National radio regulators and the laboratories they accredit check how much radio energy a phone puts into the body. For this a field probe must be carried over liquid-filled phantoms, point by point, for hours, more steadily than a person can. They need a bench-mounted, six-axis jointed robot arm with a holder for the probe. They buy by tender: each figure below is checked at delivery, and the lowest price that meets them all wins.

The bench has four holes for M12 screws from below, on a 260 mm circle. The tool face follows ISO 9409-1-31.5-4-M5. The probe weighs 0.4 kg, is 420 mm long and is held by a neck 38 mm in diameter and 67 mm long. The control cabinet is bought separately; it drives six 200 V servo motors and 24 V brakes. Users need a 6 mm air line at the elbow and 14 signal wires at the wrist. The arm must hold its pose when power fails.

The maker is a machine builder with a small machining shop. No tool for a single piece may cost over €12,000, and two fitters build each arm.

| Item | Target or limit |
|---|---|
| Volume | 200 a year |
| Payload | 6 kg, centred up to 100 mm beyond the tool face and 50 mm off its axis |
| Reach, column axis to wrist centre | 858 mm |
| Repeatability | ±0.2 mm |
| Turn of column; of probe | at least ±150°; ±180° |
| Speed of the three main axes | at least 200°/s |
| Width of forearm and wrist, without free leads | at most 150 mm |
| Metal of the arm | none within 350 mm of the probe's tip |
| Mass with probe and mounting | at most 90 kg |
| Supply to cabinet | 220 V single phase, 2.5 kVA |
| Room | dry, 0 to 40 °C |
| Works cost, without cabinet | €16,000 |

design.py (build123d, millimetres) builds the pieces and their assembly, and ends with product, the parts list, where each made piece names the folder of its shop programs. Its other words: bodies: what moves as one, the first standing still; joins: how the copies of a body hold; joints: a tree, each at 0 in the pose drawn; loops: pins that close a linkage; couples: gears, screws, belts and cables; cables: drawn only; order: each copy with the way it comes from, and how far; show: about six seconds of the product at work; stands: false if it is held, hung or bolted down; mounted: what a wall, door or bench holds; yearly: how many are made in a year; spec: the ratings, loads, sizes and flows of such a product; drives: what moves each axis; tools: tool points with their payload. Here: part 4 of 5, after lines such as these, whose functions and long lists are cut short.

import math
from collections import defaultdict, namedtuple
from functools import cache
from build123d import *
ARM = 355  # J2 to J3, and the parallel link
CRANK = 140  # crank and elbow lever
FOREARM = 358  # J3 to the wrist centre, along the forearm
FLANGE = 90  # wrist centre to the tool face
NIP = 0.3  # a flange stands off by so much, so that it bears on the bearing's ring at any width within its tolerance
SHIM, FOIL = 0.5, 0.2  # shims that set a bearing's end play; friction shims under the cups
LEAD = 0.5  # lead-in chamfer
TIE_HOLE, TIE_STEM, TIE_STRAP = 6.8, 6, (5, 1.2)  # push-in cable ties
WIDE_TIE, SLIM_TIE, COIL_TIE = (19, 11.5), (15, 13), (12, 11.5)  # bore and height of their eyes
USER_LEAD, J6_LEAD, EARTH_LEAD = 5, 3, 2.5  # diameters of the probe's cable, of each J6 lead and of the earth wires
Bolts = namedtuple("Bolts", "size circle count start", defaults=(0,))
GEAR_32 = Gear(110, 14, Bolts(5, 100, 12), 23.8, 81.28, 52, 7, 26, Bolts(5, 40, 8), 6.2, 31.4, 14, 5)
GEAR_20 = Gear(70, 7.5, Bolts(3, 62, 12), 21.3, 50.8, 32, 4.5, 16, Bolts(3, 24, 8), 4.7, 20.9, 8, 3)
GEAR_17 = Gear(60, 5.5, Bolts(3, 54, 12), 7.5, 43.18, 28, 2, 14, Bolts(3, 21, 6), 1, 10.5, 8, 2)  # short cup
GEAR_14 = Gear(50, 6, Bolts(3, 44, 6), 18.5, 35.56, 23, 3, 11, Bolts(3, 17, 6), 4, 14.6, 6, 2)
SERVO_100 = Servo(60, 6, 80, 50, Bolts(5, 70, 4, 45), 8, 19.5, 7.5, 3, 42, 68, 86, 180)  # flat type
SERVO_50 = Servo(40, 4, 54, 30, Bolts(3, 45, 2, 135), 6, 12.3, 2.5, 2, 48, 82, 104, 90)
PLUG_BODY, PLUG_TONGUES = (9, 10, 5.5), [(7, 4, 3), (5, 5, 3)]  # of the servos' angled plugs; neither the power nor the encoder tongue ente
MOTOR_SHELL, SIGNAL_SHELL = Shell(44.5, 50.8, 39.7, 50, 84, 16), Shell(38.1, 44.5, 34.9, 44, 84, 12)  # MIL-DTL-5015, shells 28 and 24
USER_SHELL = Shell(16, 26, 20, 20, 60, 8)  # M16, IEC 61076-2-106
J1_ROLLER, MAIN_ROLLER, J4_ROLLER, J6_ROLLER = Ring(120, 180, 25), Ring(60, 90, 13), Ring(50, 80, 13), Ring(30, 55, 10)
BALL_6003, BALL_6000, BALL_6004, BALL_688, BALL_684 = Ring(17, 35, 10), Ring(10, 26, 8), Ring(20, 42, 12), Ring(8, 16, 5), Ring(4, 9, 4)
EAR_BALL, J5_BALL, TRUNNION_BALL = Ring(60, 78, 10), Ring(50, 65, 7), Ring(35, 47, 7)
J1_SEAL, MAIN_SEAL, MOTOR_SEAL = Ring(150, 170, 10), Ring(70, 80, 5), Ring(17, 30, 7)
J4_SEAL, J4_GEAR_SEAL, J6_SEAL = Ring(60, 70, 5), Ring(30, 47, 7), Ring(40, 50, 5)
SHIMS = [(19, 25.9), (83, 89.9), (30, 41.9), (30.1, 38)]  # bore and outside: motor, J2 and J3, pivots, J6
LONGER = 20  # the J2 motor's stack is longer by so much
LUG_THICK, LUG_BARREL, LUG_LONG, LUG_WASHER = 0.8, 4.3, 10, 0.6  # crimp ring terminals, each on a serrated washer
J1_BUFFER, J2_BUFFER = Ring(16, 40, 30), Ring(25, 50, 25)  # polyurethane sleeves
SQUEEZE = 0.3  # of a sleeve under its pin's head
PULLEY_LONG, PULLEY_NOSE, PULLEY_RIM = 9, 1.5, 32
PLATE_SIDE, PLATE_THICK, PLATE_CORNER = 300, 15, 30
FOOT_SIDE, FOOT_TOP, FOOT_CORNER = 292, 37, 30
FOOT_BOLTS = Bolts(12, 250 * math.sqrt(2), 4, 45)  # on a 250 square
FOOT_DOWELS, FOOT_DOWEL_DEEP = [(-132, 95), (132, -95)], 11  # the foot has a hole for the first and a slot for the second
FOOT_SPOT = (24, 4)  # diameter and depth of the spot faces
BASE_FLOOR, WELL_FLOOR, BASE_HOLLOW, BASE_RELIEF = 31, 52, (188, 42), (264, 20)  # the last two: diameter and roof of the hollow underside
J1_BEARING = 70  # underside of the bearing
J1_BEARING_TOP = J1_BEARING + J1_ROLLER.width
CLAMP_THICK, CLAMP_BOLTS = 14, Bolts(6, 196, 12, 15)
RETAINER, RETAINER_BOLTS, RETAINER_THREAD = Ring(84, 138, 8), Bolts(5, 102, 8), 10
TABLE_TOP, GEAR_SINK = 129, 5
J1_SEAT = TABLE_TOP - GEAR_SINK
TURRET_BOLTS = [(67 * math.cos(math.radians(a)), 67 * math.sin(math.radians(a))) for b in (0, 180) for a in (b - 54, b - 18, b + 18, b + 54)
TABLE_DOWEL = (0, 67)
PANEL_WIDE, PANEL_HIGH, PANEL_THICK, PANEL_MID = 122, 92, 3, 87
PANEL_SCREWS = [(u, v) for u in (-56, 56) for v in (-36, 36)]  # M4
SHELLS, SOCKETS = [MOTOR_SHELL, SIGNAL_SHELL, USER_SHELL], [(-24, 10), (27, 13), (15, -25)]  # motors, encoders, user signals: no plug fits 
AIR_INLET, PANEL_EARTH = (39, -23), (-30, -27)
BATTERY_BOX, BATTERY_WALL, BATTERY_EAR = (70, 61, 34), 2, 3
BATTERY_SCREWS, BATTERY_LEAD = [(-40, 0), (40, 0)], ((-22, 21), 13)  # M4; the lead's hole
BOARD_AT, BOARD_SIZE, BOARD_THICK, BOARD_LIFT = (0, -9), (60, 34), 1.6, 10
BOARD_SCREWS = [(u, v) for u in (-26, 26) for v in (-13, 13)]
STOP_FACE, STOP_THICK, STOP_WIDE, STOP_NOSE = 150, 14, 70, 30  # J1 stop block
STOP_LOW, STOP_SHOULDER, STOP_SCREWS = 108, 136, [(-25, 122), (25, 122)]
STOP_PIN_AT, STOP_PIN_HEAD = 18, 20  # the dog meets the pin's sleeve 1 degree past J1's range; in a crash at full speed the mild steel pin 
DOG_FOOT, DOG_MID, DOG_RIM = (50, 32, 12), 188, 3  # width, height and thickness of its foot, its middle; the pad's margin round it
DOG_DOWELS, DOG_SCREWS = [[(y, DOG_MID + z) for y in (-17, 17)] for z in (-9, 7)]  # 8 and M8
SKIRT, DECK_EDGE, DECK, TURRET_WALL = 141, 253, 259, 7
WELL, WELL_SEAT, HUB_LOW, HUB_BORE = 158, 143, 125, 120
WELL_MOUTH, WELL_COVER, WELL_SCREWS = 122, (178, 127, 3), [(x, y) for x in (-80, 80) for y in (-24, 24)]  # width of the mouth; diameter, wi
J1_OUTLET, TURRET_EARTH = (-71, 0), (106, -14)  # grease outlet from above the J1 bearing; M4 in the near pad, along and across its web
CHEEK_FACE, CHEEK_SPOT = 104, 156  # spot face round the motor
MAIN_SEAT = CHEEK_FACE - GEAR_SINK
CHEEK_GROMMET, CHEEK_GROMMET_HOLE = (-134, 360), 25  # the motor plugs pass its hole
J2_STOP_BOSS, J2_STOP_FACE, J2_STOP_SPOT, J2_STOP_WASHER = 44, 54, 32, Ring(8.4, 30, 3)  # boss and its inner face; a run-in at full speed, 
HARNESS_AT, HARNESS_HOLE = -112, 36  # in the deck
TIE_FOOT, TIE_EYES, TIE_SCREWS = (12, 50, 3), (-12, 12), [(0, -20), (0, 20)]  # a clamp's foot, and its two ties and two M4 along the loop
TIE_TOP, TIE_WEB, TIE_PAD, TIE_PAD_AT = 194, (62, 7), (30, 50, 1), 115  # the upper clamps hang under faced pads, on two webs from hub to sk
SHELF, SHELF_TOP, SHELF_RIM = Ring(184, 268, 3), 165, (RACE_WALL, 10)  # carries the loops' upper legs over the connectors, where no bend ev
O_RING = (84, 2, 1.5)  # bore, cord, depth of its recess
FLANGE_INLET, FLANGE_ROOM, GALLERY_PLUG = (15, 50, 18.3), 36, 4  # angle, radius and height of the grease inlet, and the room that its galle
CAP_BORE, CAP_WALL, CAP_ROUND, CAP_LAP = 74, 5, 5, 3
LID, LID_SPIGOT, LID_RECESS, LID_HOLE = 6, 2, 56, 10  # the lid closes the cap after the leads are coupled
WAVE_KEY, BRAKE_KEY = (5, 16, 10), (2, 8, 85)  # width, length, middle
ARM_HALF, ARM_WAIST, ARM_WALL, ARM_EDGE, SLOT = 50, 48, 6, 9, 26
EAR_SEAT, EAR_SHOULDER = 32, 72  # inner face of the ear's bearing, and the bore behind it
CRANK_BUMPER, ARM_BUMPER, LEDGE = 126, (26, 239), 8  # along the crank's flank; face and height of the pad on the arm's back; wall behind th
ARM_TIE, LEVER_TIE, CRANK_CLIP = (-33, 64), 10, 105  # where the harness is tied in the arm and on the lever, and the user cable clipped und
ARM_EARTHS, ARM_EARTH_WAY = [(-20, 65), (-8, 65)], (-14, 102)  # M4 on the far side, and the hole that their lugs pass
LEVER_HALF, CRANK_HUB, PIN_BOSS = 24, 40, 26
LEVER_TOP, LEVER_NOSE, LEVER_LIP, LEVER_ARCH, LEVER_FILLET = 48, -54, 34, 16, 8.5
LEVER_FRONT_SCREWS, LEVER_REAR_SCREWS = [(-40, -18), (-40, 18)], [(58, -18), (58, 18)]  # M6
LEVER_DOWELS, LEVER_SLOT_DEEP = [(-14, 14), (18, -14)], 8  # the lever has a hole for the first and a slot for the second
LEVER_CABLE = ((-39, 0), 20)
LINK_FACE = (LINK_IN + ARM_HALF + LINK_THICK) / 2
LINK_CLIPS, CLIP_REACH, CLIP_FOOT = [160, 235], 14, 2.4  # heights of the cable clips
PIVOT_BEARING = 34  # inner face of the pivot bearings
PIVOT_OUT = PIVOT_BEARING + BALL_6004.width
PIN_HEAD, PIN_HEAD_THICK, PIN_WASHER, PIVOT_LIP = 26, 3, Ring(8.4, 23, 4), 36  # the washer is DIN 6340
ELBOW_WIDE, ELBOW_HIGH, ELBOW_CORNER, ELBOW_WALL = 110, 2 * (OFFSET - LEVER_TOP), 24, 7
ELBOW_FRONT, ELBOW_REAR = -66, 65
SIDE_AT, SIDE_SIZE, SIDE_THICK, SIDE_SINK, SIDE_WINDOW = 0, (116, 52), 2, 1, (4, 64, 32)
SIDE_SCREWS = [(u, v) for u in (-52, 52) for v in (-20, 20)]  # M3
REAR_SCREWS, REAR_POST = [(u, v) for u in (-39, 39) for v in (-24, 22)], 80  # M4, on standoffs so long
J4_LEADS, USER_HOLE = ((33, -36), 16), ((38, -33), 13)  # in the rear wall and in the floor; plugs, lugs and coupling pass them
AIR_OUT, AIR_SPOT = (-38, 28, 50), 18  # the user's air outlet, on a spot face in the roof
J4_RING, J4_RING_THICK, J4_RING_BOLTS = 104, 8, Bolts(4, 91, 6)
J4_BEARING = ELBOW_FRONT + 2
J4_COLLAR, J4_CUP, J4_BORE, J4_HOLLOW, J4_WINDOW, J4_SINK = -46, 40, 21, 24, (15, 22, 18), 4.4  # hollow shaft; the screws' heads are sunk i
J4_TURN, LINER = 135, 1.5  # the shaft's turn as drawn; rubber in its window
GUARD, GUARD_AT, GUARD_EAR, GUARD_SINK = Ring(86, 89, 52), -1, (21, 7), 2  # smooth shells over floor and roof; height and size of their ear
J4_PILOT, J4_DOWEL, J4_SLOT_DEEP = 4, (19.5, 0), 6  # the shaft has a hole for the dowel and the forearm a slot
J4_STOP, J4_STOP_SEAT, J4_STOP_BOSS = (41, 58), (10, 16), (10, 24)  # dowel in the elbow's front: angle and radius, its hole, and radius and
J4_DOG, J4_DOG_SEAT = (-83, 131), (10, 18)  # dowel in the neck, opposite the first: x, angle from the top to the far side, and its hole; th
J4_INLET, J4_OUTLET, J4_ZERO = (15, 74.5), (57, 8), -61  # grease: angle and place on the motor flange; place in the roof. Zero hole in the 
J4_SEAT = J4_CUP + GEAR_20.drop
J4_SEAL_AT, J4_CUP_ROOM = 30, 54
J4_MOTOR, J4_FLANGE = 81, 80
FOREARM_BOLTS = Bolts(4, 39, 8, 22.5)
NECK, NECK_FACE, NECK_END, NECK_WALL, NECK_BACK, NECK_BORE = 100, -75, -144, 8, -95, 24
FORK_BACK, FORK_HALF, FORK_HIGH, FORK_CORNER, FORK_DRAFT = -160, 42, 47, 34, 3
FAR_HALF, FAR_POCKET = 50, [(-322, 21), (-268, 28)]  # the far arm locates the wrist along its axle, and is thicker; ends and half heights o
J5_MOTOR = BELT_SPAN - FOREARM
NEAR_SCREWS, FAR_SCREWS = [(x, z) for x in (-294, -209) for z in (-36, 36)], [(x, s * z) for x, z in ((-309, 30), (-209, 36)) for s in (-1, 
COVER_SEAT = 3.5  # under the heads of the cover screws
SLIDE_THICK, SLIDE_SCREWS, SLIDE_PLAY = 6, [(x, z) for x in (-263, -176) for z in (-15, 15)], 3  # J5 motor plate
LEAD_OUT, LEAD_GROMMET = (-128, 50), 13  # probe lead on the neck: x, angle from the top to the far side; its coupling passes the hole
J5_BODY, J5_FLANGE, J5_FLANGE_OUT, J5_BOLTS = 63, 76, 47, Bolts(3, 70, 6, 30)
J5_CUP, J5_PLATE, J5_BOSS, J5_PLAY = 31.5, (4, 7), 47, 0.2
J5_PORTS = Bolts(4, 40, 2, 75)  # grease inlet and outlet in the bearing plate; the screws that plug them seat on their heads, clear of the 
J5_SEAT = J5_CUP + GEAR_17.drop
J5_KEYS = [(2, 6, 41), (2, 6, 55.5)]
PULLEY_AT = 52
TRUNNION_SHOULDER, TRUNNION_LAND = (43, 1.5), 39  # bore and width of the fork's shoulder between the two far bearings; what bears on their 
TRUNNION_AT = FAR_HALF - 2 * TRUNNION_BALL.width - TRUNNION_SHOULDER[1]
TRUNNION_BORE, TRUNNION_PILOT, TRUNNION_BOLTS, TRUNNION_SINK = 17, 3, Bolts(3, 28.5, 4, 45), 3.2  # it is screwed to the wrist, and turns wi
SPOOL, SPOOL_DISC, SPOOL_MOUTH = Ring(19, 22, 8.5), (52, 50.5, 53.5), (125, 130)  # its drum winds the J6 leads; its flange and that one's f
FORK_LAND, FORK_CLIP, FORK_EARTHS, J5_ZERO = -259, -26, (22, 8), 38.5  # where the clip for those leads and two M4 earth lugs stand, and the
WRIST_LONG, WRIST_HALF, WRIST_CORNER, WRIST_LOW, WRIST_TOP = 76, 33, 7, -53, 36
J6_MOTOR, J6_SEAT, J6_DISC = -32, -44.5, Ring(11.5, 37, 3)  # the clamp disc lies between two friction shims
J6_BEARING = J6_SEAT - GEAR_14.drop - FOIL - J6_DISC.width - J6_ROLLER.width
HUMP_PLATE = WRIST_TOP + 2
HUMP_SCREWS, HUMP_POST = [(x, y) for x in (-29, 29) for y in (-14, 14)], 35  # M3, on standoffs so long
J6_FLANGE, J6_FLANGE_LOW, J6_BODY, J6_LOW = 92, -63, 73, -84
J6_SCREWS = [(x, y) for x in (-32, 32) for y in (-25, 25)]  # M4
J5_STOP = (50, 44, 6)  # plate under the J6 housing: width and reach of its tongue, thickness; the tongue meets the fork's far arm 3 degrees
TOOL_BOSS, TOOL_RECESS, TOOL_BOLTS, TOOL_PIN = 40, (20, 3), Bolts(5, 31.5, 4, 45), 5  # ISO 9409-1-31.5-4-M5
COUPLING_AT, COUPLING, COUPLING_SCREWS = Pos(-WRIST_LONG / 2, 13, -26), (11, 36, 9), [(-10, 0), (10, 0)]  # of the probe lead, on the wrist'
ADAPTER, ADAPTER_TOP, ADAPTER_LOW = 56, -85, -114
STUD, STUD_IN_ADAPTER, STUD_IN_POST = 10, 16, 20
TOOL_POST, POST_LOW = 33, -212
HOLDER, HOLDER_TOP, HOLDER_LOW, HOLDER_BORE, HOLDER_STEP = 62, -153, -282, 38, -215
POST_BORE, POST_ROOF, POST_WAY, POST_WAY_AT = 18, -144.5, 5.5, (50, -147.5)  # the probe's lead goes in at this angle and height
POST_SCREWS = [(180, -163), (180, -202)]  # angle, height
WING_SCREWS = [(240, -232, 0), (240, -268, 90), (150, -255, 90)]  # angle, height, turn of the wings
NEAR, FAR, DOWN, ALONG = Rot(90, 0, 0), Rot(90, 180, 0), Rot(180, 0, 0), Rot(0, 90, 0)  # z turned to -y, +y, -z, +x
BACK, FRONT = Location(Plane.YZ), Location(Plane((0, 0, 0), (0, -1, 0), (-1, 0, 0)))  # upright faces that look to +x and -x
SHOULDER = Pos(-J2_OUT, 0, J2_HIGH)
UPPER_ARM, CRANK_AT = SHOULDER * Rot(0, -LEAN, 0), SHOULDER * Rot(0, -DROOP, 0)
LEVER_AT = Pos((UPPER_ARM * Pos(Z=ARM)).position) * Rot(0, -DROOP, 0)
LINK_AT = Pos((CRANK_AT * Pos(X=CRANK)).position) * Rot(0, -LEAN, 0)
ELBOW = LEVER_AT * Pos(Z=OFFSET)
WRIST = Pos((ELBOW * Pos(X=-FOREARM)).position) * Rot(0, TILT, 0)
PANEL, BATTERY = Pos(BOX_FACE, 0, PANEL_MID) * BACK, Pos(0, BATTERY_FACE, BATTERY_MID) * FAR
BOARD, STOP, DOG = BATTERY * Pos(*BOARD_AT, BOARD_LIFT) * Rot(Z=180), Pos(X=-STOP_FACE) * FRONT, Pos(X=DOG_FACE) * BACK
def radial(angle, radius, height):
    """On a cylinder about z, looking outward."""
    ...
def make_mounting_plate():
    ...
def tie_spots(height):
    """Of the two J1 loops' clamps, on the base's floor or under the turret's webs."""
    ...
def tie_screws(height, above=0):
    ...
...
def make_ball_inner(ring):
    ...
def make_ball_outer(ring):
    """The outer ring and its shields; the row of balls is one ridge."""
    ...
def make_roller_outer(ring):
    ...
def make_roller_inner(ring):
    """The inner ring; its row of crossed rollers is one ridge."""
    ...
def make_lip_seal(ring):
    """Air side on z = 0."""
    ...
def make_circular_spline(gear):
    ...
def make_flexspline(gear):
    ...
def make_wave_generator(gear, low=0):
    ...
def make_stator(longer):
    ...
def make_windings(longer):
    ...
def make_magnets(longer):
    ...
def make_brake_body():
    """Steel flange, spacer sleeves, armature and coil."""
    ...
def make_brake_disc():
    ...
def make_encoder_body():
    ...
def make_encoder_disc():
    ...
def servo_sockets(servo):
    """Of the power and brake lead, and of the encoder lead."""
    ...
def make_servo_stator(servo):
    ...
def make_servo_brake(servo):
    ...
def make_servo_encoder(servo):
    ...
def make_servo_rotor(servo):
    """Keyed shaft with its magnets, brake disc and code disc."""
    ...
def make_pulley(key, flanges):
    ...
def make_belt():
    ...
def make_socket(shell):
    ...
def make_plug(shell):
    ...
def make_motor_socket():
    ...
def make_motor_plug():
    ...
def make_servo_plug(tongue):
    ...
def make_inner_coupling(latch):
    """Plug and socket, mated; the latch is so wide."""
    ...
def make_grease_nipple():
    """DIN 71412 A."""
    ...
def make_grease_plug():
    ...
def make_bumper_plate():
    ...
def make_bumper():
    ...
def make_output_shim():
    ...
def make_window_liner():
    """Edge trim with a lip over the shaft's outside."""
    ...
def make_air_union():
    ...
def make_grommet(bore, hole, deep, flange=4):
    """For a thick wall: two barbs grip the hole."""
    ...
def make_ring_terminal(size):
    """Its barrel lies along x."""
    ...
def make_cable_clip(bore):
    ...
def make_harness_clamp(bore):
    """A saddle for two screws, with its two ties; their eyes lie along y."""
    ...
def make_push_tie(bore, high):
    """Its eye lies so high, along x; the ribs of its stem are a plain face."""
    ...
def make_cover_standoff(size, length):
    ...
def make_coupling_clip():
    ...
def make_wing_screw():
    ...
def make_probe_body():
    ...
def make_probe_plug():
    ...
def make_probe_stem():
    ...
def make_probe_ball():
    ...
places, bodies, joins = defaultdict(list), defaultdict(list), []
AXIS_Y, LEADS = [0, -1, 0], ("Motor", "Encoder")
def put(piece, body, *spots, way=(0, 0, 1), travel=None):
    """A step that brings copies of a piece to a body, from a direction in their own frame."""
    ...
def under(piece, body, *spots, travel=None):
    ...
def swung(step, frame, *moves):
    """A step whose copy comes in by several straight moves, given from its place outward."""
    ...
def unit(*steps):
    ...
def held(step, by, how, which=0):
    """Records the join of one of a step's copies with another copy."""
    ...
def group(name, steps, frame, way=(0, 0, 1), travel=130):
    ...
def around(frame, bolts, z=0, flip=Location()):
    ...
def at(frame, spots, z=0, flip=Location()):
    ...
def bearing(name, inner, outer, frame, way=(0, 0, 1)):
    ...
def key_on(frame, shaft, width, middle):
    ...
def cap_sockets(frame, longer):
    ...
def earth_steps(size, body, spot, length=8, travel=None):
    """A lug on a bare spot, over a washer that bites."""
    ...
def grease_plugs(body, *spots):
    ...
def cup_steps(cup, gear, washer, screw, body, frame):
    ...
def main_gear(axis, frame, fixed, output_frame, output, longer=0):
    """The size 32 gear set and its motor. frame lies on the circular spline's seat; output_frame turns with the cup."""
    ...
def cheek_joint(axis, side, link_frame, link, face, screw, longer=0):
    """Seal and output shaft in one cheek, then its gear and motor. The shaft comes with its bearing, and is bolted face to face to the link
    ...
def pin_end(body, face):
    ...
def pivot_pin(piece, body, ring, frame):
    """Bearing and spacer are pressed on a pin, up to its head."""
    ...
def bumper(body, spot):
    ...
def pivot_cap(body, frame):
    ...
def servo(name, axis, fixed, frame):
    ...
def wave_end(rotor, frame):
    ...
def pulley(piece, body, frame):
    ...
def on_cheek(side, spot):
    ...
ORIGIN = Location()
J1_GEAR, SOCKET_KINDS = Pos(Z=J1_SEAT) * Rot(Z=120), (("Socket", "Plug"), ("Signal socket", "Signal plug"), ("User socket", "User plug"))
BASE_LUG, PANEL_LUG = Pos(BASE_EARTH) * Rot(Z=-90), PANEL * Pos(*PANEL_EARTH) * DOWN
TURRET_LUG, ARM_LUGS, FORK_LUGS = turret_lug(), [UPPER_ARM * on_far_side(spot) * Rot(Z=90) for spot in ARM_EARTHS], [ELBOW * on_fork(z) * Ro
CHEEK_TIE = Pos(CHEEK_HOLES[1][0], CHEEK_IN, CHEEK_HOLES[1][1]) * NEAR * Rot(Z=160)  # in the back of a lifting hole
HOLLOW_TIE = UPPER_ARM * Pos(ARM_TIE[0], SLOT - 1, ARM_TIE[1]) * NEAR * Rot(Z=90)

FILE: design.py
J4_AXIS, J4_FRONT = ELBOW * BACK, ELBOW * Pos(X=ELBOW_FRONT) * FRONT
J4_SHAFT, J4_SERVO = J4_AXIS * Rot(Z=J4_TURN), J4_AXIS * Pos(Z=J4_MOTOR) * Rot(Z=90)  # the servo's sockets look down
J4_GEAR, J5_AXIS, J5_DRIVE, J6_GEAR = J4_AXIS * Pos(Z=J4_SEAT), ELBOW * Pos(X=-FOREARM), ELBOW * Pos(X=J5_MOTOR), WRIST * Pos(Z=J6_SEAT)
J5_NEAR, J5_GEAR, J5_SERVO = J5_AXIS * NEAR, J5_AXIS * NEAR * Pos(Z=J5_SEAT), J5_DRIVE * FAR * Pos(Z=-FORK_HALF)
J2_GEAR, J3_GEAR = SHOULDER * NEAR * Pos(Z=MAIN_SEAT), SHOULDER * FAR * Pos(Z=MAIN_SEAT)
MAIN_MOTORS = [(J1_GEAR, 0, 180), (J2_GEAR, LONGER, -90), (J3_GEAR, 0, -90)]  # with the turn of their plugs
MOTOR_PLUGS = [socket * Rot(Z=turn) for frame, longer, turn in MAIN_MOTORS for socket in cap_sockets(frame, longer)]
J4_PLUGS, J5_PLUGS, J6_PLUGS = ([frame * socket for socket in servo_sockets(size)] for frame, size in ((J4_SERVO, SERVO_100), (J5_SERVO, SERVO_100), (WRIST * Pos(Z=J6_MOTOR), SERVO_50)))
LOW_PIN, HIGH_PIN, ELBOW_TOP = CRANK_AT * Pos(X=CRANK), LEVER_AT * Pos(X=CRANK), UPPER_ARM * Pos(Z=ARM)


def turret_steps():
    steps = [put("Turret", "turret", ORIGIN),
             *earth_steps(4, "turret", TURRET_LUG, travel=90),
             put("Harness clamp 19", "turret", *tie_spots(TIE_TOP), travel=90),
             put("Button screw M4x10", "turret", *tie_screws(TIE_TOP, TIE_FOOT[2]), travel=90),
             held(put("Wide push tie", "turret", CHEEK_TIE, travel=20), "Turret-1", "press"),
             *grease_plugs("turret", Pos(*J1_OUTLET, WELL_SEAT), *cheek_outlets())]
    for k, (inside, outside) in enumerate(zip(j2_stops(J2_STOP_FACE - J2_BUFFER.width), j2_stops(CHEEK_FACE))):
        pin = [put("J2 stop pin", "turret", inside * Pos(Z=SQUEEZE) * DOWN), put("J2 buffer", "turret", inside, travel=80)]
        steps += [*group(f"J2 stop {k + 1}", pin, inside, (0, 0, -1), 55),
                  put("Large washer M8", "turret", outside), put("Button screw M8x16", "turret", outside * Pos(Z=J2_STOP_WASHER.width))]
    return steps


def base_steps():
    return [put("Mounting plate", "base", ORIGIN),
            put("Dowel 8x20", "base", *at(ORIGIN, FOOT_DOWELS, PLATE_THICK - 10)),
            put("Base", "base", ORIGIN),
            put("Screw M12x30", "base", *around(ORIGIN, FOOT_BOLTS, FOOT_TOP - FOOT_SPOT[1])),
            *[swung(put("Harness clamp 19", "base", spot), spot, (0, 0, 70), (-20, 0, 0), (0, 0, 60)) for spot in tie_spots(BASE_FLOOR)],
            put("Button screw M4x8", "base", *tie_screws(BASE_FLOOR, TIE_FOOT[2]), travel=130),
            *earth_steps(4, "base", BASE_LUG, travel=130),
            *group("J1 table", [put("J1 table", "turret", Pos(Z=J1_SEAT)),
                                held(bearing("J1 bearing", "turret", "base", Pos(Z=J1_BEARING), (0, 0, -1)), "J1 table-1", "press"),
                                under("J1 retainer", "turret", Pos(Z=J1_BEARING - RETAINER.width)),
                                put("Screw M5x16", "turret", *around(ORIGIN, RETAINER_BOLTS, J1_BEARING - RETAINER.width, DOWN))], ORIGIN),
            put("J1 clamp ring", "base", Pos(Z=J1_BEARING_TOP)),
            put("Screw M6x20", "base", *around(ORIGIN, CLAMP_BOLTS, J1_BEARING_TOP + CLAMP_THICK)),
            held(under("J1 seal", "base", Pos(Z=J1_BEARING_TOP + CLAMP_THICK) * DOWN), "J1 clamp ring-1", "press"),
            put("Cable shelf", "base", ORIGIN, travel=70), put("Screw M4x10", "base", *shelf_posts(SHELF.width), travel=70),
            *main_gear("J1", J1_GEAR, "turret", Pos(Z=J1_SEAT), "base"),
            put("Dowel 6x16", "turret", Pos(*TABLE_DOWEL, TABLE_TOP - 8)),
            *group("turret", turret_steps(), ORIGIN),
            put("Screw M8x25", "turret", *at(ORIGIN, TURRET_BOLTS, WELL_SEAT), travel=150),
            *[swung(put(kind + " plug", "turret", plug), plug, (0, 0, 7.5), (0, -80, 0)) for kind, plug in zip(LEADS, MOTOR_PLUGS)],
            put("Well cover", "turret", ORIGIN), put("Button screw M4x10", "turret", *well_screws(WELL_COVER[2] + LEAD)),
            held(put("Grommet 28", "turret", Pos(HARNESS_AT, 0, DECK_EDGE + 2.4), travel=20), "Turret-1", "press")]


def arm_steps():
    arm = [put("Upper arm", "upper arm", UPPER_ARM),
           held(bearing("Ear bearing", "crank", "upper arm", UPPER_ARM * FAR * Pos(Z=EAR_SEAT)), "Upper arm-1", "press", 1),
           held(swung(put("Wide push tie", "upper arm", HOLLOW_TIE), HOLLOW_TIE, (0, 0, TIE_STEM + 1), (-130, 0, 0)), "Upper arm-1", "press"),
           bumper("upper arm", UPPER_ARM * Pos(ARM_BUMPER[0], 0, ARM_BUMPER[1]) * BACK),
           *[step for lug in ARM_LUGS for step in earth_steps(4, "upper arm", lug)],
           held(put("Grommet 5", "upper arm", UPPER_ARM * on_far_side(ARM_EARTH_WAY) * Pos(Z=ARM_WAIST - ARM_HALF)), "Upper arm-1", "press")]
    crank = [put("Crank", "crank", CRANK_AT), bumper("crank", CRANK_AT * crank_flank(1, CRANK_BUMPER))]
    return [*group("upper arm", arm, UPPER_ARM),
            *cheek_joint("J2", NEAR, UPPER_ARM, "upper arm", ARM_HALF, "Screw M6x35", LONGER),
            *group("crank", crank, CRANK_AT, (1, 0, 0)),
            *cheek_joint("J3", FAR, CRANK_AT, "crank", LEVER_HALF, "Screw M6x60")]


def elbow_steps():
    housing = [put("Elbow housing", "elbow", ELBOW),
               *[held(under("Dowel 5x12", "elbow", spot), "Elbow housing-1", "press") for spot in at(LEVER_AT, LEVER_DOWELS, LEVER_TOP - 7)],
               held(put("Dowel 10x40", "elbow", ELBOW * j4_stop() * Pos(Z=-J4_STOP_SEAT[1])), "Elbow housing-1", "press"),
               under("Elbow lever", "elbow", LEVER_AT),
               put("Screw M6x25", "elbow", *at(LEVER_AT, LEVER_FRONT_SCREWS, LEVER_LIP, DOWN)),
               put("Screw M6x45", "elbow", *at(LEVER_AT, LEVER_REAR_SCREWS, LEVER_ARCH, DOWN)),
               held(put("Cable bush 17", "elbow", LEVER_AT * Pos(*LEVER_CABLE[0], LEVER_LIP) * DOWN), "Elbow lever-1", "press"),
               held(put("Cable bush 11", "elbow", LEVER_AT * Pos(*USER_HOLE[0], LEVER_TOP + 1.5) * DOWN), "Elbow housing-1", "press"),
               held(put("Slim push tie", "elbow", LEVER_AT * lever_tie() * Rot(Z=90)), "Elbow lever-1", "press"),
               *[swung(put("Coil guard", "elbow", guard), guard, (0, GUARD_EAR[0] + 10, SIDE_WINDOW[0] - GUARD_AT), (ELBOW_WIDE, 0, 0)) for guard in around(J4_AXIS, Bolts(0, 0, 2), GUARD_AT)],
               *[put("Forming screw 3x10", "elbow", ELBOW * spot) for spot in guard_screws()],
               held(swung(put("Coil tie", "elbow", ELBOW * wall_tie() * DOWN), ELBOW, (0, 30, 0), (-60, 0, 0)), "Elbow housing-1", "press"),
               put("Air union", "elbow", ELBOW * Pos(AIR_OUT), travel=25),
               *[step for lug in elbow_lugs() for step in earth_steps(4, "elbow", ELBOW * lug)],
               *grease_plugs("elbow", ELBOW * Pos(*J4_OUTLET, ELBOW_HIGH / 2))]
    steps = [*group("elbow", housing, UPPER_ARM),
             *group("elbow pin", pivot_pin("Elbow pin", "elbow", "upper arm", LEVER_AT * NEAR), NEAR),
             held(put("Pivot spacer", "elbow", LEVER_AT * FAR * Pos(Z=LEVER_HALF)), "Elbow pin-1", "press"),
             held(bearing("Bearing 6004", "elbow", "upper arm", LEVER_AT * FAR * Pos(Z=PIVOT_BEARING)), "Elbow pin-1", "press"),
             *pin_end("elbow", LEVER_AT * FAR * Pos(Z=PIVOT_OUT)), *pivot_cap("upper arm", ELBOW_TOP * NEAR), *pivot_cap("upper arm", ELBOW_TOP * FAR)]
    eyes = [put("Link", "link", LINK_AT)]
    for frame, body in ((LOW_PIN, "crank"), (HIGH_PIN, "elbow")):
        eyes += group(body + " link pin", pivot_pin("Link pin", body, "link", frame * NEAR), NEAR)
    joins.extend([["Elbow pin-1", "Elbow lever-1", "press"], ["Link pin-1", "Crank-1", "press"], ["Link pin-2", "Elbow lever-1", "press"]])
    return steps + [*group("link", eyes, NEAR),
                    *pin_end("crank", LOW_PIN * FAR * Pos(Z=LEVER_HALF)), *pin_end("elbow", HIGH_PIN * FAR * Pos(Z=LEVER_HALF)),
                    *pivot_cap("link", LINK_AT * NEAR), *pivot_cap("link", LINK_AT * Pos(Z=ARM) * NEAR)]


def forearm_steps():
    shaft = [put("J4 shaft", "forearm", J4_SHAFT),
             held(put("Window liner", "forearm", J4_SHAFT, way=(0, 1, 0)), "J4 shaft-1", "glue"),
             under("Dowel 4x10", "forearm", J4_SHAFT * Pos(*J4_DOWEL, NECK_FACE - J4_PILOT + NIP - 5)),
             bearing("J4 bearing", "forearm", "elbow", J4_AXIS * Pos(Z=J4_BEARING), (0, 0, -1)),
             under("J4 seal ring", "forearm", J4_AXIS * Pos(Z=NECK_FACE))]
    drive = [servo("Servo 100 W", "J4", "elbow", J4_SERVO), under("J4 wave generator", "J4 rotor", J4_SERVO * Pos(Z=J4_SEAT - J4_MOTOR)), *wave_end("J4 rotor", J4_GEAR)]
    return [*group("J4 shaft", shaft, J4_FRONT),
            put("J4 ring", "elbow", J4_FRONT),
            put("Screw M4x12", "elbow", *around(J4_FRONT, J4_RING_BOLTS, J4_RING_THICK - 4.5)),
            held(under("J4 seal", "elbow", J4_FRONT * Pos(Z=J4_RING_THICK - 1) * DOWN), "J4 ring-1", "press"),
            put("Forearm", "forearm", ELBOW, way=(-1, 0, 0)),
            put("Screw M4x40", "forearm", *around(J4_AXIS, FOREARM_BOLTS, J4_COLLAR - J4_SINK)),
            held(put("Dowel 10x30", "forearm", ELBOW * on_neck(*J4_DOG) * Pos(Z=-J4_DOG_SEAT[1])), "Forearm-1", "press"),
            held(put("Coil tie", "forearm", J4_SHAFT * j4_tie()), "J4 shaft-1", "press"),
            held(put("J4 gear seal", "elbow", J4_AXIS * Pos(Z=J4_SEAL_AT)), "Elbow housing-1", "press"),
            put("Friction shim 20", "forearm", J4_AXIS * Pos(Z=J4_CUP - FOIL)),
            *cup_steps("J4 flexspline", GEAR_20, "J4 cup washer", "Screw M3x14", "forearm", J4_GEAR),
            put("J4 circular spline", "elbow", J4_GEAR),
            put("J4 motor flange", "elbow", J4_GEAR), put("Grease nipple", "elbow", J4_GEAR * j4_inlet()),
            put("Screw M3x20", "elbow", *around(J4_AXIS, GEAR_20.bolts, J4_MOTOR - 5.7)),
            *group("J4 drive", drive, J4_AXIS),
            put("Screw M5x12", "elbow", *around(J4_AXIS, SERVO_100.bolts, J4_MOTOR + SERVO_100.flange))]


def wrist_steps():
    output = [put("J6 housing", "wrist", WRIST),
              held(put("J6 seal", "wrist", WRIST * Pos(Z=J6_LOW + 1)), "J6 housing-1", "press"),
              bearing("J6 bearing", "tool", "wrist", WRIST * Pos(Z=J6_BEARING)),
              under("J6 shim", "tool", WRIST * Pos(Z=J6_BEARING - SHIM)),
              under("Tool flange", "tool", WRIST),
              put("Friction shim 14", "tool", WRIST * Pos(Z=J6_BEARING + J6_ROLLER.width - FOIL)),
              put("J6 clamp disc", "tool", WRIST * Pos(Z=J6_BEARING + J6_ROLLER.width)),
              put("Friction shim 14", "tool", J6_GEAR * Pos(Z=-GEAR_14.drop - FOIL)),
              *cup_steps("J6 flexspline", GEAR_14, "J6 cup washer", "Screw M3x14", "tool", J6_GEAR)]
    wrist = [put("Wrist body", "wrist", WRIST), *grease_plugs("wrist", *[WRIST * port for port in j6_ports()]),
             servo("Servo 50 W", "J6", "wrist", WRIST * Pos(Z=J6_MOTOR)),
             put("Screw M3x10", "wrist", *around(WRIST, SERVO_50.bolts, J6_MOTOR + SERVO_50.flange)),
             under("J6 wave generator", "J6 rotor", J6_GEAR), *wave_end("J6 rotor", J6_GEAR),
             under("J6 circular spline", "wrist", J6_GEAR),
             put("Screw M3x12", "wrist", *around(J6_GEAR, GEAR_14.bolts, 0, DOWN)),
             *group("J6 output", output, WRIST, (0, 0, -1)),
             under("J5 stop plate", "wrist", WRIST),
             put("Screw M4x25", "wrist", *at(WRIST, J6_SCREWS, J6_FLANGE_LOW - J5_STOP[2], DOWN)),
             bearing("Bearing 684", "J5 input", "wrist", WRIST * NEAR * Pos(Z=J5_CUP - 2)),
             held(bearing("J5 bearing", "forearm", "wrist", WRIST * NEAR * Pos(Z=WRIST_HALF - J5_BALL.width)), "Wrist body-1", "press", 1),
             *earth_steps(4, "wrist", WRIST * wrist_lug())]
    axle = WRIST * FAR
    cup, plate = WRIST * NEAR * Pos(Z=J5_SEAT), J5_GEAR * Pos(Z=GEAR_17.width)
    shaft = [put("J5 input shaft", "J5 input", J5_NEAR),
             put("Key 2x6", "J5 input", key_on(J5_NEAR, GEAR_17.shaft, J5_KEYS[0][0], J5_KEYS[0][2])),
             put("J5 wave generator", "J5 input", J5_GEAR),
             bearing("Bearing 688", "J5 input", "forearm", plate * Pos(Z=1)),
             put("J5 bearing plate", "forearm", plate)]
    motor = [put("J5 motor plate", "forearm", ELBOW * NEAR * Pos(Z=FORK_HALF)),
             servo("Servo 100 W", "J5", "forearm", J5_SERVO),
             put("Screw M5x12", "forearm", *around(J5_SERVO, SERVO_100.bolts, SERVO_100.flange))]
    built, slid_in = group("wrist", wrist, ELBOW)
    return [bearing("Trunnion bearing", "wrist", "forearm", axle * Pos(Z=TRUNNION_AT), (0, 0, -1)) | {"travel": 20},
            built, swung(slid_in, ELBOW, (0, -1, 0), (-130, 0, 0)),
            put("Trunnion shim", "wrist", axle * Pos(Z=TRUNNION_AT + TRUNNION_BALL.width)),  # picked so that the trunnion's screws preload the pair, back to back, with 150 N against the fork's shoulder
            bearing("Trunnion bearing", "wrist", "forearm", axle * Pos(Z=FAR_HALF - TRUNNION_BALL.width)),
            put("Trunnion", "wrist", axle),
            put("Screw M3x25", "wrist", *around(axle, TRUNNION_BOLTS, SPOOL_DISC[2] - TRUNNION_SINK)),
            held(put("Trunnion bush", "wrist", axle * Pos(Z=TRUNNION_AT + 6)), "Trunnion-1", "press"),
            *[step for lug in FORK_LUGS for step in earth_steps(4, "forearm", lug)],
            put("Shim ring", "forearm", J5_NEAR * Pos(Z=WRIST_HALF)),  # picked to its gap, so that the fork isn't strained
            put("J5 housing", "forearm", J5_NEAR),
            put("Screw M3x12", "forearm", *around(J5_NEAR, J5_BOLTS, J5_FLANGE_OUT)),
            put("Friction shim 17", "wrist", WRIST * NEAR * Pos(Z=J5_CUP - FOIL)),
            *cup_steps("J5 flexspline", GEAR_17, "J5 cup washer", "Button screw M3x10", "wrist", cup),
            put("J5 circular spline", "forearm", J5_GEAR),
            *group("J5 input", shaft, J5_NEAR),
            put("Screw M3x14", "forearm", *around(plate, GEAR_17.bolts, J5_PLATE[0])),
            put("Key 2x6", "J5 input", key_on(J5_NEAR, GEAR_17.shaft, J5_KEYS[1][0], J5_KEYS[1][2])),
            *pulley("Gear pulley", "J5 input", J5_NEAR),
            put("Screw M4x6", "forearm", *around(plate, J5_PORTS, J5_PLATE[1])),
            *group("J5 motor", motor, J5_NEAR),
            put("Button screw M4x12", "forearm", *at(ELBOW * NEAR, SLIDE_SCREWS, FORK_HALF + SLIDE_THICK)),
            *pulley("Motor pulley", "J5 rotor", J5_DRIVE * NEAR),
            {"put": put("Belt", "forearm", J5_NEAR * Pos(Z=PULLEY_AT + PULLEY_LONG / 2))["put"], "in_place": "wound"}]  # hooked behind the motor pulley's flange and pushed onto the open side of the other, with the motor plate slid forward; then tensioned


def base_fittings():
    outside, shoulder = PANEL * Pos(Z=PANEL_THICK), STOP * Pos(0, STOP_SHOULDER, STOP_PIN_AT) * FAR
    panel, plugs = [put("Connector panel", "base", PANEL), *earth_steps(4, "base", PANEL_LUG, 6)], []
    for (socket, plug), shell, spot in zip(SOCKET_KINDS, SHELLS, at(outside, SOCKETS)):
        panel += [put(socket, "base", spot), put("Button screw M3x5", "base", *around(spot, Bolts(3, shell.screws * math.sqrt(2), 4, 45), 2))]
        plugs += [put(plug, "base", spot)]
    panel += [put("Air union", "base", outside * Pos(*AIR_INLET)), put("Union nut", "base", PANEL * Pos(*AIR_INLET) * DOWN)]
    stop = [put("Stop block", "base", STOP), put("Buffer", "base", shoulder), put("J1 stop pin", "base", shoulder * Pos(Z=J1_BUFFER.width - SQUEEZE)),
            *pin_end("base", shoulder * Pos(Z=STOP_LOW - STOP_SHOULDER) * DOWN)]
    return [*group("panel", panel, PANEL), put("Button screw M4x10", "base", *at(outside, PANEL_SCREWS)), *plugs,
            held(put("Cable bush 11", "base", BATTERY * Pos(*BATTERY_LEAD[0])), "Base-1", "press"),
            put("Standoff", "base", *at(BATTERY * Pos(*BOARD_AT), BOARD_SCREWS)),
            put("Battery board", "base", BOARD), put("Button screw M3x8", "base", *at(BOARD, BOARD_SCREWS, BOARD_THICK)),
            put("Battery cover", "base", BATTERY), put("Button screw M4x10", "base", *at(BATTERY, BATTERY_SCREWS, BATTERY_EAR)),
            *group("J1 stop", stop, STOP), put("Screw M8x20", "base", *at(STOP, STOP_SCREWS, STOP_THICK - 6)),
            *[held(put("Dowel 8x20", "turret", spot), "Turret-1", "press") for spot in at(DOG, DOG_DOWELS, -10)],
            put("Stop dog", "turret", DOG), put("Screw M8x25", "turret", *at(DOG, DOG_SCREWS, DOG_FOOT[2]))]

def closing_steps():
    steps = [put("Wrist cover plate", "wrist", WRIST * Pos(Z=WRIST_TOP))]
    for side in (NEAR, FAR):
        face = ELBOW * Pos(X=SIDE_AT) * side * Pos(Z=ELBOW_WIDE / 2 - SIDE_SINK)
        steps += [held(put("Grommet 15", "turret", on_cheek(side, CHEEK_GROMMET)), "Turret-1", "press"),
                  put("Side panel", "elbow", face), put("Button screw M3x8", "elbow", *at(face, SIDE_SCREWS, SIDE_THICK))]
    steps += [put(kind + " plug", "turret", plug, travel=20) for kind, plug in zip(2 * LEADS, MOTOR_PLUGS[2:])]
    for body, plugs, name, number in (("elbow", J4_PLUGS, "Servo 100 W", 1), ("forearm", J5_PLUGS, "Servo 100 W", 2), ("wrist", J6_PLUGS, "Servo 50 W", 1)):
        steps += [held(swung(put(piece, body, plug), plug, (0, 0, tongue[2] + 0.5), (0, 50, 0)), f"{name} {part}-{number}", "press")  # they latch in their sockets
                  for piece, plug, tongue, part in zip(("Servo plug", "Servo signal plug"), plugs, PLUG_TONGUES, ("brake", "encoder"))]
    clips = [("Cable clip", "link", LINK_AT * Pos(Z=z) * NEAR * Pos(Z=LINK_FACE)) for z in LINK_CLIPS]
    clips += [("Cable clip", "crank", CRANK_AT * crank_flank(-1, CRANK_CLIP) * Rot(Z=90)), ("Fork clip", "forearm", ELBOW * on_fork(FORK_CLIP) * Rot(Z=90))]
    steps += [step for piece, body, clip in clips for step in (put(piece, body, clip, travel=20), put("Button screw M4x8", body, clip * Pos(Z=CLIP_FOOT)))]
    return steps + [put("Rear standoff", "elbow", *at(J4_AXIS, REAR_SCREWS, ELBOW_REAR), travel=120),
                    held(put("Rear gasket", "elbow", J4_AXIS * Pos(Z=ELBOW_REAR), travel=130), "Elbow housing-1", "glue"),
                    put("Rear cover", "elbow", ELBOW, way=(1, 0, 0), travel=130), put("Screw M4x12", "elbow", *at(J4_AXIS, REAR_SCREWS, ELBOW_REAR + REAR_POST + COVER_SEAT), travel=50),
                    put("Near cover", "forearm", ELBOW, way=(0, -1, 0)), put("Screw M3x10", "forearm", *at(ELBOW * NEAR, NEAR_SCREWS, FORK_HALF + COVER_SEAT)),
                    put("Screw M3x8", "forearm", J5_NEAR * Pos(-J5_BOLTS.circle / 2, 0, J5_FLANGE_OUT + COVER_SEAT)),
                    put("Far cover", "forearm", ELBOW, way=(0, 1, 0)), put("Screw M3x10", "forearm", *at(ELBOW * FAR, [(-x, z) for x, z in FAR_SCREWS], FAR_HALF + COVER_SEAT)),
                    put("Wrist standoff", "wrist", *at(WRIST, HUMP_SCREWS, HUMP_PLATE)),
                    held(put("Wrist gasket", "wrist", WRIST * Pos(Z=HUMP_PLATE)), "Wrist cover plate-1", "glue"),
                    put("Wrist cover", "wrist", WRIST), put("Screw M3x10", "wrist", *at(WRIST, HUMP_SCREWS, HUMP_PLATE + HUMP_POST + COVER_SEAT), travel=30),
                    held(put("Grommet 5", "forearm", ELBOW * on_neck(*LEAD_OUT)), "Forearm-1", "press"),
                    put("Coupling clip", "wrist", WRIST * COUPLING_AT * FRONT), put("Button screw M3x8", "wrist", *at(WRIST * COUPLING_AT * FRONT, COUPLING_SCREWS, 2)),
                    held(put("Lead coupling", "wrist", WRIST * COUPLING_AT * Pos(X=-COUPLING[2]), travel=30), "Coupling clip-1", "clamp")]


def tool_steps():
    return [under("Dowel 5x12", "tool", WRIST * Pos(TOOL_BOLTS.circle / 2, 0, -FLANGE - 5)),
            under("Tool adapter", "tool", WRIST),
            put("Screw M5x20", "tool", *around(WRIST, TOOL_BOLTS, ADAPTER_LOW + 10.5, DOWN)),
            under("Stud", "tool", WRIST * Pos(Z=ADAPTER_LOW + STUD_IN_ADAPTER)),
            under("Tool post", "tool", WRIST * Rot(Z=POST_WAY_AT[0])),
            held(put("Lead sleeve", "tool", WRIST * post_way(), travel=15), "Tool post-1", "press"),
            under("Probe holder", "tool", WRIST),
            put("Button screw M6x16", "tool", *[WRIST * radial(angle, TOOL_POST / 2 - 0.05 + 16, height) for angle, height in POST_SCREWS]),
            unit(*[under(piece, "tool", WRIST) for piece in ("Probe body", "Probe stem", "Probe ball")], under("Probe plug", "tool", WRIST * Pos(Z=HOLDER_STEP))) | {"travel": 110},
            *[put("Wing screw", "tool", WRIST * radial(angle, HOLDER_BORE / 2 - 0.05 + 16, height) * Rot(Z=turn)) for angle, height, turn in WING_SCREWS]]


order = base_steps() + arm_steps() + elbow_steps() + forearm_steps() + wrist_steps() + base_fittings() + closing_steps() + tool_steps()


def copies(piece, shape):
    return [spot * shape for spot in places[piece]]


if __name__ == "__main__":
    assembly = Compound(children=[
        *copies("Mounting plate", make_mounting_plate()),  # Mounting plate
        *copies("Base", make_base()),  # Base
        *copies("J1 table", make_j1_table()),  # J1 table
        *copies("J1 retainer", make_j1_retainer()),  # J1 retainer
        *copies("J1 clamp ring", make_j1_clamp_ring()),  # J1 clamp ring
        *copies("Cable shelf", make_cable_shelf()),  # Cable shelf
        *copies("Stop block", make_stop_block()),  # Stop block
        *copies("Stop dog", make_stop_dog()),  # Stop dog
        *copies("J1 stop pin", make_j1_stop_pin()),  # J1 stop pin
        *copies("J2 stop pin", make_j2_stop_pin()),  # J2 stop pin
        *copies("Connector panel", make_connector_panel()),  # Connector panel
        *copies("Battery board", make_battery_board()),  # Battery board
        *copies("Battery cover", make_battery_cover()),  # Battery cover
        *copies("Turret", make_turret()),  # Turret
        *copies("Well cover", make_well_cover()),  # Well cover
        *copies("Motor flange", make_motor_flange()),  # Motor flange
        *copies("Motor housing", make_motor_housing()),  # Motor housing
        *copies("J2 motor housing", make_j2_motor_housing()),  # J2 motor housing
        *copies("Motor shaft", make_motor_shaft()),  # Motor shaft
        *copies("J2 motor shaft", make_j2_motor_shaft()),  # J2 motor shaft
        *copies("Motor cap", make_motor_cap()),  # Motor cap
        *copies("Motor lid", make_motor_lid()),  # Motor lid
        *copies("Cup washer", make_cup_washer()),  # Cup washer
        *copies("J2 output shaft", make_j2_output_shaft()),  # J2 output shaft
        *copies("J3 output shaft", make_j3_output_shaft()),  # J3 output shaft
        *copies("Output nut", make_output_nut()),  # Output nut
        *copies("Bearing sleeve", make_bearing_sleeve()),  # Bearing sleeve
        *copies("Upper arm", make_upper_arm()),  # Upper arm
        *copies("Crank", make_crank()),  # Crank
        *copies("Elbow lever", make_elbow_lever()),  # Elbow lever
        *copies("Link", make_link()),  # Link
        *copies("Elbow pin", make_elbow_pin()),  # Elbow pin
        *copies("Link pin", make_link_pin()),  # Link pin
        *copies("Pivot spacer", make_pivot_spacer()),  # Pivot spacer
        *copies("Pivot cap", make_pivot_cap()),  # Pivot cap
        *copies("Elbow housing", make_elbow_housing()),  # Elbow housing
        *copies("Side panel", make_side_panel()),  # Side panel
        *copies("Coil guard", make_coil_guard()),  # Coil guard
        *copies("Rear cover", make_rear_cover()),  # Rear cover
        *copies("J4 ring", make_j4_ring()),  # J4 ring
        *copies("J4 seal ring", make_j4_seal_ring()),  # J4 seal ring
        *copies("J4 shaft", make_j4_shaft()),  # J4 shaft
        *copies("J4 motor flange", make_j4_motor_flange()),  # J4 motor flange
        *copies("Forearm", make_forearm()),  # Forearm
        *copies("Near cover", make_near_cover()),  # Near cover
        *copies("Far cover", make_far_cover()),  # Far cover
        *copies("J5 motor plate", make_j5_motor_plate()),  # J5 motor plate
        *copies("J5 housing", make_j5_housing()),  # J5 housing
        *copies("J5 bearing plate", make_j5_bearing_plate()),  # J5 bearing plate
        *copies("J5 input shaft", make_j5_input_shaft()),  # J5 input shaft
        *copies("Trunnion", make_trunnion()),  # Trunnion
        *copies("Wrist body", make_wrist_body()),  # Wrist body
        *copies("Wrist cover", make_wrist_cover()),  # Wrist cover
        *copies("J6 housing", make_j6_housing()),  # J6 housing
        *copies("Tool flange", make_tool_flange()),  # Tool flange
        *copies("J6 clamp disc", make_j6_clamp_disc()),  # J6 clamp disc
        *copies("J5 stop plate", make_j5_stop_plate()),  # J5 stop plate
        *copies("Tool adapter", make_tool_adapter()),  # Tool adapter
        *copies("Tool post", make_tool_post()),  # Tool post
        *copies("Probe holder", make_probe_holder()),  # Probe holder
        *copies("Wrist cover plate", make_wrist_cover_plate()),  # Wrist cover plate
        *copies("J4 cup washer", make_j4_cup_washer()),  # J4 cup washer
        *copies("J5 cup washer", make_j5_cup_washer()),  # J5 cup washer
        *copies("J6 cup washer", make_j6_cup_washer()),  # J6 cup washer
        *copies("Rear gasket", make_rear_gasket()),  # Rear gasket
        *copies("Wrist gasket", make_wrist_gasket()),  # Wrist gasket
        *copies("Main circular spline", make_circular_spline(GEAR_32)),  # Main circular spline
        *copies("Main flexspline", make_flexspline(GEAR_32)),  # Main flexspline
        *copies("Main wave generator", make_wave_generator(GEAR_32)),  # Main wave generator
        *copies("J2 circular spline", make_circular_spline(GEAR_32)),  # J2 circular spline
        *copies("J2 flexspline", make_flexspline(GEAR_32)),  # J2 flexspline
        *copies("J2 wave generator", make_wave_generator(GEAR_32)),  # J2 wave generator
        *copies("J4 circular spline", make_circular_spline(GEAR_20)),  # J4 circular spline
        *copies("J4 flexspline", make_flexspline(GEAR_20)),  # J4 flexspline
        *copies("J4 wave generator", make_wave_generator(GEAR_20)),  # J4 wave generator
        *copies("J5 circular spline", make_circular_spline(GEAR_17)),  # J5 circular spline
        *copies("J5 flexspline", make_flexspline(GEAR_17)),  # J5 flexspline
        *copies("J5 wave generator", make_wave_generator(GEAR_17, -1.5)),  # J5 wave generator
        *copies("J6 circular spline", make_circular_spline(GEAR_14)),  # J6 circular spline
        *copies("J6 flexspline", make_flexspline(GEAR_14)),  # J6 flexspline
        *copies("J6 wave generator", make_wave_generator(GEAR_14)),  # J6 wave generator
        *copies("Stator", make_stator(0)),  # Stator
        *copies("Windings", make_windings(0)),  # Windings
        *copies("Magnets", make_magnets(0)),  # Magnets
        *copies("J2 stator", make_stator(LONGER)),  # J2 stator
        *copies("J2 windings", make_windings(LONGER)),  # J2 windings
        *copies("J2 magnets", make_magnets(LONGER)),  # J2 magnets
        *copies("Brake", make_brake_body()),  # Brake
        *copies("Brake disc", make_brake_disc()),  # Brake disc
        *copies("Encoder", make_encoder_body()),  # Encoder
        *copies("Encoder disc", make_encoder_disc()),  # Encoder disc
        *copies("Servo 100 W stator", make_servo_stator(SERVO_100)),  # Servo 100 W stator
        *copies("Servo 100 W rotor", make_servo_rotor(SERVO_100)),  # Servo 100 W rotor
        *copies("Servo 100 W brake", make_servo_brake(SERVO_100)),  # Servo 100 W brake
        *copies("Servo 100 W encoder", make_servo_encoder(SERVO_100)),  # Servo 100 W encoder
        *copies("Servo 50 W stator", make_servo_stator(SERVO_50)),  # Servo 50 W stator
        *copies("Servo 50 W rotor", make_servo_rotor(SERVO_50)),  # Servo 50 W rotor
        *copies("Servo 50 W brake", make_servo_brake(SERVO_50)),  # Servo 50 W brake
        *copies("Servo 50 W encoder", make_servo_encoder(SERVO_50)),  # Servo 50 W encoder
        *copies("J1 bearing inner ring", make_roller_inner(J1_ROLLER)),  # J1 bearing inner ring
        *copies("J1 bearing outer ring", make_roller_outer(J1_ROLLER)),  # J1 bearing outer ring
        *copies("Main bearing inner ring", make_roller_inner(MAIN_ROLLER)),  # Main bearing inner ring
        *copies("Main bearing outer ring", make_roller_outer(MAIN_ROLLER)),  # Main bearing outer ring
        *copies("J4 bearing inner ring", make_roller_inner(J4_ROLLER)),  # J4 bearing inner ring
        *copies("J4 bearing outer ring", make_roller_outer(J4_ROLLER)),  # J4 bearing outer ring
        *copies("J6 bearing inner ring", make_roller_inner(J6_ROLLER)),  # J6 bearing inner ring
        *copies("J6 bearing outer ring", make_roller_outer(J6_ROLLER)),  # J6 bearing outer ring
        *copies("Bearing 6003 inner ring", make_ball_inner(BALL_6003)),  # Bearing 6003 inner ring
        *copies("Bearing 6003 outer ring", make_ball_outer(BALL_6003)),  # Bearing 6003 outer ring
        *copies("Bearing 6000 inner ring", make_ball_inner(BALL_6000)),  # Bearing 6000 inner ring
        *copies("Bearing 6000 outer ring", make_ball_outer(BALL_6000)),  # Bearing 6000 outer ring
        *copies("Bearing 6004 inner ring", make_ball_inner(BALL_6004)),  # Bearing 6004 inner ring
        *copies("Bearing 6004 outer ring", make_ball_outer(BALL_6004)),  # Bearing 6004 outer ring
        *copies("Bearing 688 inner ring", make_ball_inner(BALL_688)),  # Bearing 688 inner ring
        *copies("Bearing 688 outer ring", make_ball_outer(BALL_688)),  # Bearing 688 outer ring
        *copies("Bearing 684 inner ring", make_ball_inner(BALL_684)),  # Bearing 684 inner ring
        *copies("Bearing 684 outer ring", make_ball_outer(BALL_684)),  # Bearing 684 outer ring
        *copies("Ear bearing inner ring", make_ball_inner(EAR_BALL)),  # Ear bearing inner ring
        *copies("Ear bearing outer ring", make_ball_outer(EAR_BALL)),  # Ear bearing outer ring
        *copies("J5 bearing inner ring", make_ball_inner(J5_BALL)),  # J5 bearing inner ring
        *copies("J5 bearing outer ring", make_ball_outer(J5_BALL)),  # J5 bearing outer ring
        *copies("Trunnion bearing inner ring", make_ball_inner(TRUNNION_BALL)),  # Trunnion bearing inner ring
        *copies("Trunnion bearing outer ring", make_ball_outer(TRUNNION_BALL)),  # Trunnion bearing outer ring
        *copies("J1 seal", make_lip_seal(J1_SEAL)),  # J1 seal
        *copies("Main seal", make_lip_seal(MAIN_SEAL)),  # Main seal
        *copies("Motor seal", make_lip_seal(MOTOR_SEAL)),  # Motor seal
        *copies("J4 seal", make_lip_seal(J4_SEAL)),  # J4 seal
        *copies("J4 gear seal", make_lip_seal(J4_GEAR_SEAL)),  # J4 gear seal
        *copies("J6 seal", make_lip_seal(J6_SEAL)),  # J6 seal
        *copies("O-ring", make_o_ring(*O_RING[:2])),  # O-ring
        *copies("Gear pulley", make_pulley(GEAR_17.key, 1)),  # Gear pulley
        *copies("Motor pulley", make_pulley(SERVO_100.key, 2)),  # Motor pulley
        *copies("Belt", make_belt()),  # Belt
        *copies("Socket", make_socket(MOTOR_SHELL)),  # Socket
        *copies("Signal socket", make_socket(SIGNAL_SHELL)),  # Signal socket
        *copies("User socket", make_socket(USER_SHELL)),  # User socket
        *copies("Plug", make_plug(MOTOR_SHELL)),  # Plug
        *copies("Signal plug", make_plug(SIGNAL_SHELL)),  # Signal plug
        *copies("User plug", make_plug(USER_SHELL)),  # User plug
        *copies("Air union", make_air_union()),  # Air union
        *copies("Union nut", make_nut(12, 18, 6)),  # Union nut
        *copies("Lead sleeve", make_grommet(4, POST_WAY, 6)),  # Lead sleeve
        *copies("Grommet 5", make_grommet(USER_LEAD, LEAD_GROMMET, 5)),  # Grommet 5
        *copies("Motor socket", make_motor_socket()),  # Motor socket
        *copies("Motor plug", make_motor_plug()),  # Motor plug
        *copies("Servo plug", make_servo_plug(PLUG_TONGUES[0])),  # Servo plug
        *copies("Servo signal plug", make_servo_plug(PLUG_TONGUES[1])),  # Servo signal plug
        *copies("Motor coupling", make_inner_coupling(5)),  # Motor coupling
        *copies("Encoder coupling", make_inner_coupling(3)),  # Encoder coupling
        *copies("Lid plug", make_grommet(0, LID_HOLE, CAP_WALL)),  # Lid plug
        *copies("Grease nipple", make_grease_nipple()),  # Grease nipple
        *copies("Grease plug", make_grease_plug()),  # Grease plug
        *copies("Buffer", plain_ring(*J1_BUFFER)),  # Buffer
        *copies("J2 buffer", plain_ring(*J2_BUFFER)),  # J2 buffer
        *copies("Bumper plate", make_bumper_plate()),  # Bumper plate
        *copies("Bumper", make_bumper()),  # Bumper
        *copies("Grommet 15", make_grommet(15, CHEEK_GROMMET_HOLE, 8)),  # Grommet 15
        *copies("Cable clip", make_cable_clip(USER_LEAD)),  # Cable clip
        *copies("Fork clip", make_cable_clip(2 * J6_LEAD + 0.5)),  # Fork clip
        *copies("Standoff", make_cover_standoff(3, BOARD_LIFT)),  # Standoff
        *copies("Rear standoff", make_cover_standoff(4, REAR_POST)),  # Rear standoff
        *copies("Wrist standoff", make_cover_standoff(3, HUMP_POST)),  # Wrist standoff
        *copies("Lead coupling", make_rod(COUPLING[0], -COUPLING[1] / 2, COUPLING[1] / 2)),  # Lead coupling
        *copies("Coupling clip", make_coupling_clip()),  # Coupling clip
        *copies("Wing screw", make_wing_screw()),  # Wing screw
        *copies("Probe body", make_probe_body()),  # Probe body
        *copies("Probe stem", make_probe_stem()),  # Probe stem
        *copies("Probe ball", make_probe_ball()),  # Probe ball
        *copies("Shim ring", make_washer(J5_BALL.bore, 55, 1)),  # Shim ring
        *copies("Trunnion shim", make_washer(TRUNNION_BALL.bore + 0.1, TRUNNION_LAND, TRUNNION_SHOULDER[1])),  # Trunnion shim
        *copies("Washer M8", make_washer(*PIN_WASHER)),  # Washer M8
        *copies("Large washer M8", make_washer(*J2_STOP_WASHER)),  # Large washer M8
        *copies("Grommet 28", make_grommet(28, HARNESS_HOLE, 9)),  # Grommet 28
        *copies("Harness clamp 19", make_harness_clamp(19)),  # Harness clamp 19
        *copies("Wide push tie", make_push_tie(*WIDE_TIE)),  # Wide push tie
        *copies("Slim push tie", make_push_tie(*SLIM_TIE)),  # Slim push tie
        *copies("Coil tie", make_push_tie(*COIL_TIE)),  # Coil tie
        *copies("Window liner", make_window_liner()),  # Window liner
        *copies("Washer M5", make_washer(5.3, 20, 1.5)),  # Washer M5
        *copies("Washer M3", make_washer(3.2, 12, 1)),  # Washer M3
        *copies("Key 5x16", make_key(*WAVE_KEY[:2])),  # Key 5x16
        *copies("Key 2x8", make_key(*BRAKE_KEY[:2])),  # Key 2x8
        *copies("Key 2x6", make_key(*J5_KEYS[0][:2])),  # Key 2x6
        *copies("Stud", make_rod(STUD, -STUD_IN_ADAPTER - STUD_IN_POST, 0)),  # Stud
        *copies("Set screw M3x6", make_rod(3, -6, 0)),  # Set screw M3x6
        *copies("Set screw M4x4", make_rod(GALLERY_PLUG, -GALLERY_PLUG, 0)),  # Set screw M4x4
        *copies("Friction shim 32", cup_ring(GEAR_32, FOIL)),  # Friction shim 32
        *copies("Friction shim 20", cup_ring(GEAR_20, FOIL)),  # Friction shim 20
        *copies("Friction shim 17", cup_ring(GEAR_17, FOIL)),  # Friction shim 17
        *copies("Friction shim 14", cup_ring(GEAR_14, FOIL)),  # Friction shim 14
        *copies("Output shim", make_output_shim()),  # Output shim
        *copies("Motor shim", make_washer(*SHIMS[0], SHIM)),  # Motor shim
        *copies("Main shim", make_washer(*SHIMS[1], SHIM)),  # Main shim
        *copies("Pivot shim", make_washer(*SHIMS[2], SHIM)),  # Pivot shim
        *copies("J6 shim", make_washer(*SHIMS[3], SHIM)),  # J6 shim
        *copies("Sealing washer", make_washer(3.2, 5.7, 1)),  # Sealing washer
        *copies("Serrated washer M3", make_washer(3.2, 6, LUG_WASHER)),  # Serrated washer M3
        *copies("Serrated washer M4", make_washer(4.3, 8, LUG_WASHER)),  # Serrated washer M4
        *copies("Earth terminal M3", make_ring_terminal(3)),  # Earth terminal M3
        *copies("Earth terminal M4", make_ring_terminal(4)),  # Earth terminal M4
        *copies("Encoder socket", make_motor_socket()),  # Encoder socket
        *copies("Encoder plug", make_motor_plug()),  # Encoder plug
        *copies("Cable bush 17", make_grommet(17, LEVER_CABLE[1], 12, 0)),  # Cable bush 17
        *copies("Cable bush 11", make_grommet(11, USER_HOLE[1], 10, 0)),  # Cable bush 11
        *copies("Trunnion bush", make_grommet(6.5, TRUNNION_BORE, 8, 0)),  # Trunnion bush
        *copies("Probe plug", make_probe_plug()),  # Probe plug
        *copies("Dowel 4x10", make_rod(4, 0, 10)),  # Dowel 4x10
        *copies("Dowel 5x12", make_rod(5, 0, 12)),  # Dowel 5x12
        *copies("Dowel 6x16", make_rod(6, 0, 16)),  # Dowel 6x16
        *copies("Dowel 8x20", make_rod(8, 0, 20)),  # Dowel 8x20
        *copies("Dowel 10x30", make_rod(10, 0, 30)),  # Dowel 10x30
        *copies("Dowel 10x40", make_rod(10, 0, 40)),  # Dowel 10x40
        *copies("Screw M3x6", make_cap_screw(3, 6)),  # Screw M3x6
        *copies("Screw M3x8", make_cap_screw(3, 8)),  # Screw M3x8
        *copies("Screw M3x10", make_cap_screw(3, 10)),  # Screw M3x10
        *copies("Screw M3x12", make_cap_screw(3, 12)),  # Screw M3x12
        *copies("Screw M3x14", make_cap_screw(3, 14)),  # Screw M3x14
        *copies("Screw M3x16", make_cap_screw(3, 16)),  # Screw M3x16
        *copies("Screw M3x20", make_cap_screw(3, 20)),  # Screw M3x20
        *copies("Screw M3x25", make_cap_screw(3, 25)),  # Screw M3x25
        *copies("Screw M3x35", make_cap_screw(3, 35)),  # Screw M3x35
        *copies("Screw M3x50", make_cap_screw(3, 50)),  # Screw M3x50
        *copies("Screw M4x6", make_cap_screw(4, 6)),  # Screw M4x6
        *copies("Screw M4x10", make_cap_screw(4, 10)),  # Screw M4x10
        *copies("Screw M4x12", make_cap_screw(4, 12)),  # Screw M4x12
        *copies("Screw M4x25", make_cap_screw(4, 25)),  # Screw M4x25
        *copies("Screw M4x40", make_cap_screw(4, 40)),  # Screw M4x40
        *copies("Screw M5x12", make_cap_screw(5, 12)),  # Screw M5x12
        *copies("Screw M5x16", make_cap_screw(5, 16)),  # Screw M5x16
        *copies("Screw M5x20", make_cap_screw(5, 20)),  # Screw M5x20
        *copies("Screw M5x25", make_cap_screw(5, 25)),  # Screw M5x25
        *copies("Screw M5x30", make_cap_screw(5, 30)),  # Screw M5x30
        *copies("Screw M6x20", make_cap_screw(6, 20)),  # Screw M6x20
        *copies("Screw M6x25", make_cap_screw(6, 25)),  # Screw M6x25
        *copies("Screw M6x35", make_cap_screw(6, 35)),  # Screw M6x35
        *copies("Screw M6x45", make_cap_screw(6, 45)),  # Screw M6x45
        *copies("Screw M6x60", make_cap_screw(6, 60)),  # Screw M6x60
        *copies("Screw M8x20", make_cap_screw(8, 20)),  # Screw M8x20
        *copies("Screw M8x25", make_cap_screw(8, 25)),  # Screw M8x25
        *copies("Screw M12x30", make_cap_screw(12, 30)),  # Screw M12x30
        *copies("Button screw M3x5", make_button_screw(3, 5)),  # Button screw M3x5
        *copies("Button screw M3x8", make_button_screw(3, 8)),  # Button screw M3x8
        *copies("Button screw M3x10", make_button_screw(3, 10)),  # Button screw M3x10
        *copies("Forming screw 3x10", make_button_screw(3, 10)),  # Forming screw 3x10
        *copies("Button screw M4x6", make_button_screw(4, 6)),  # Button screw M4x6
        *copies("Button screw M4x8", make_button_screw(4, 8)),  # Button screw M4x8
        *copies("Button screw M4x10", make_button_screw(4, 10)),  # Button screw M4x10
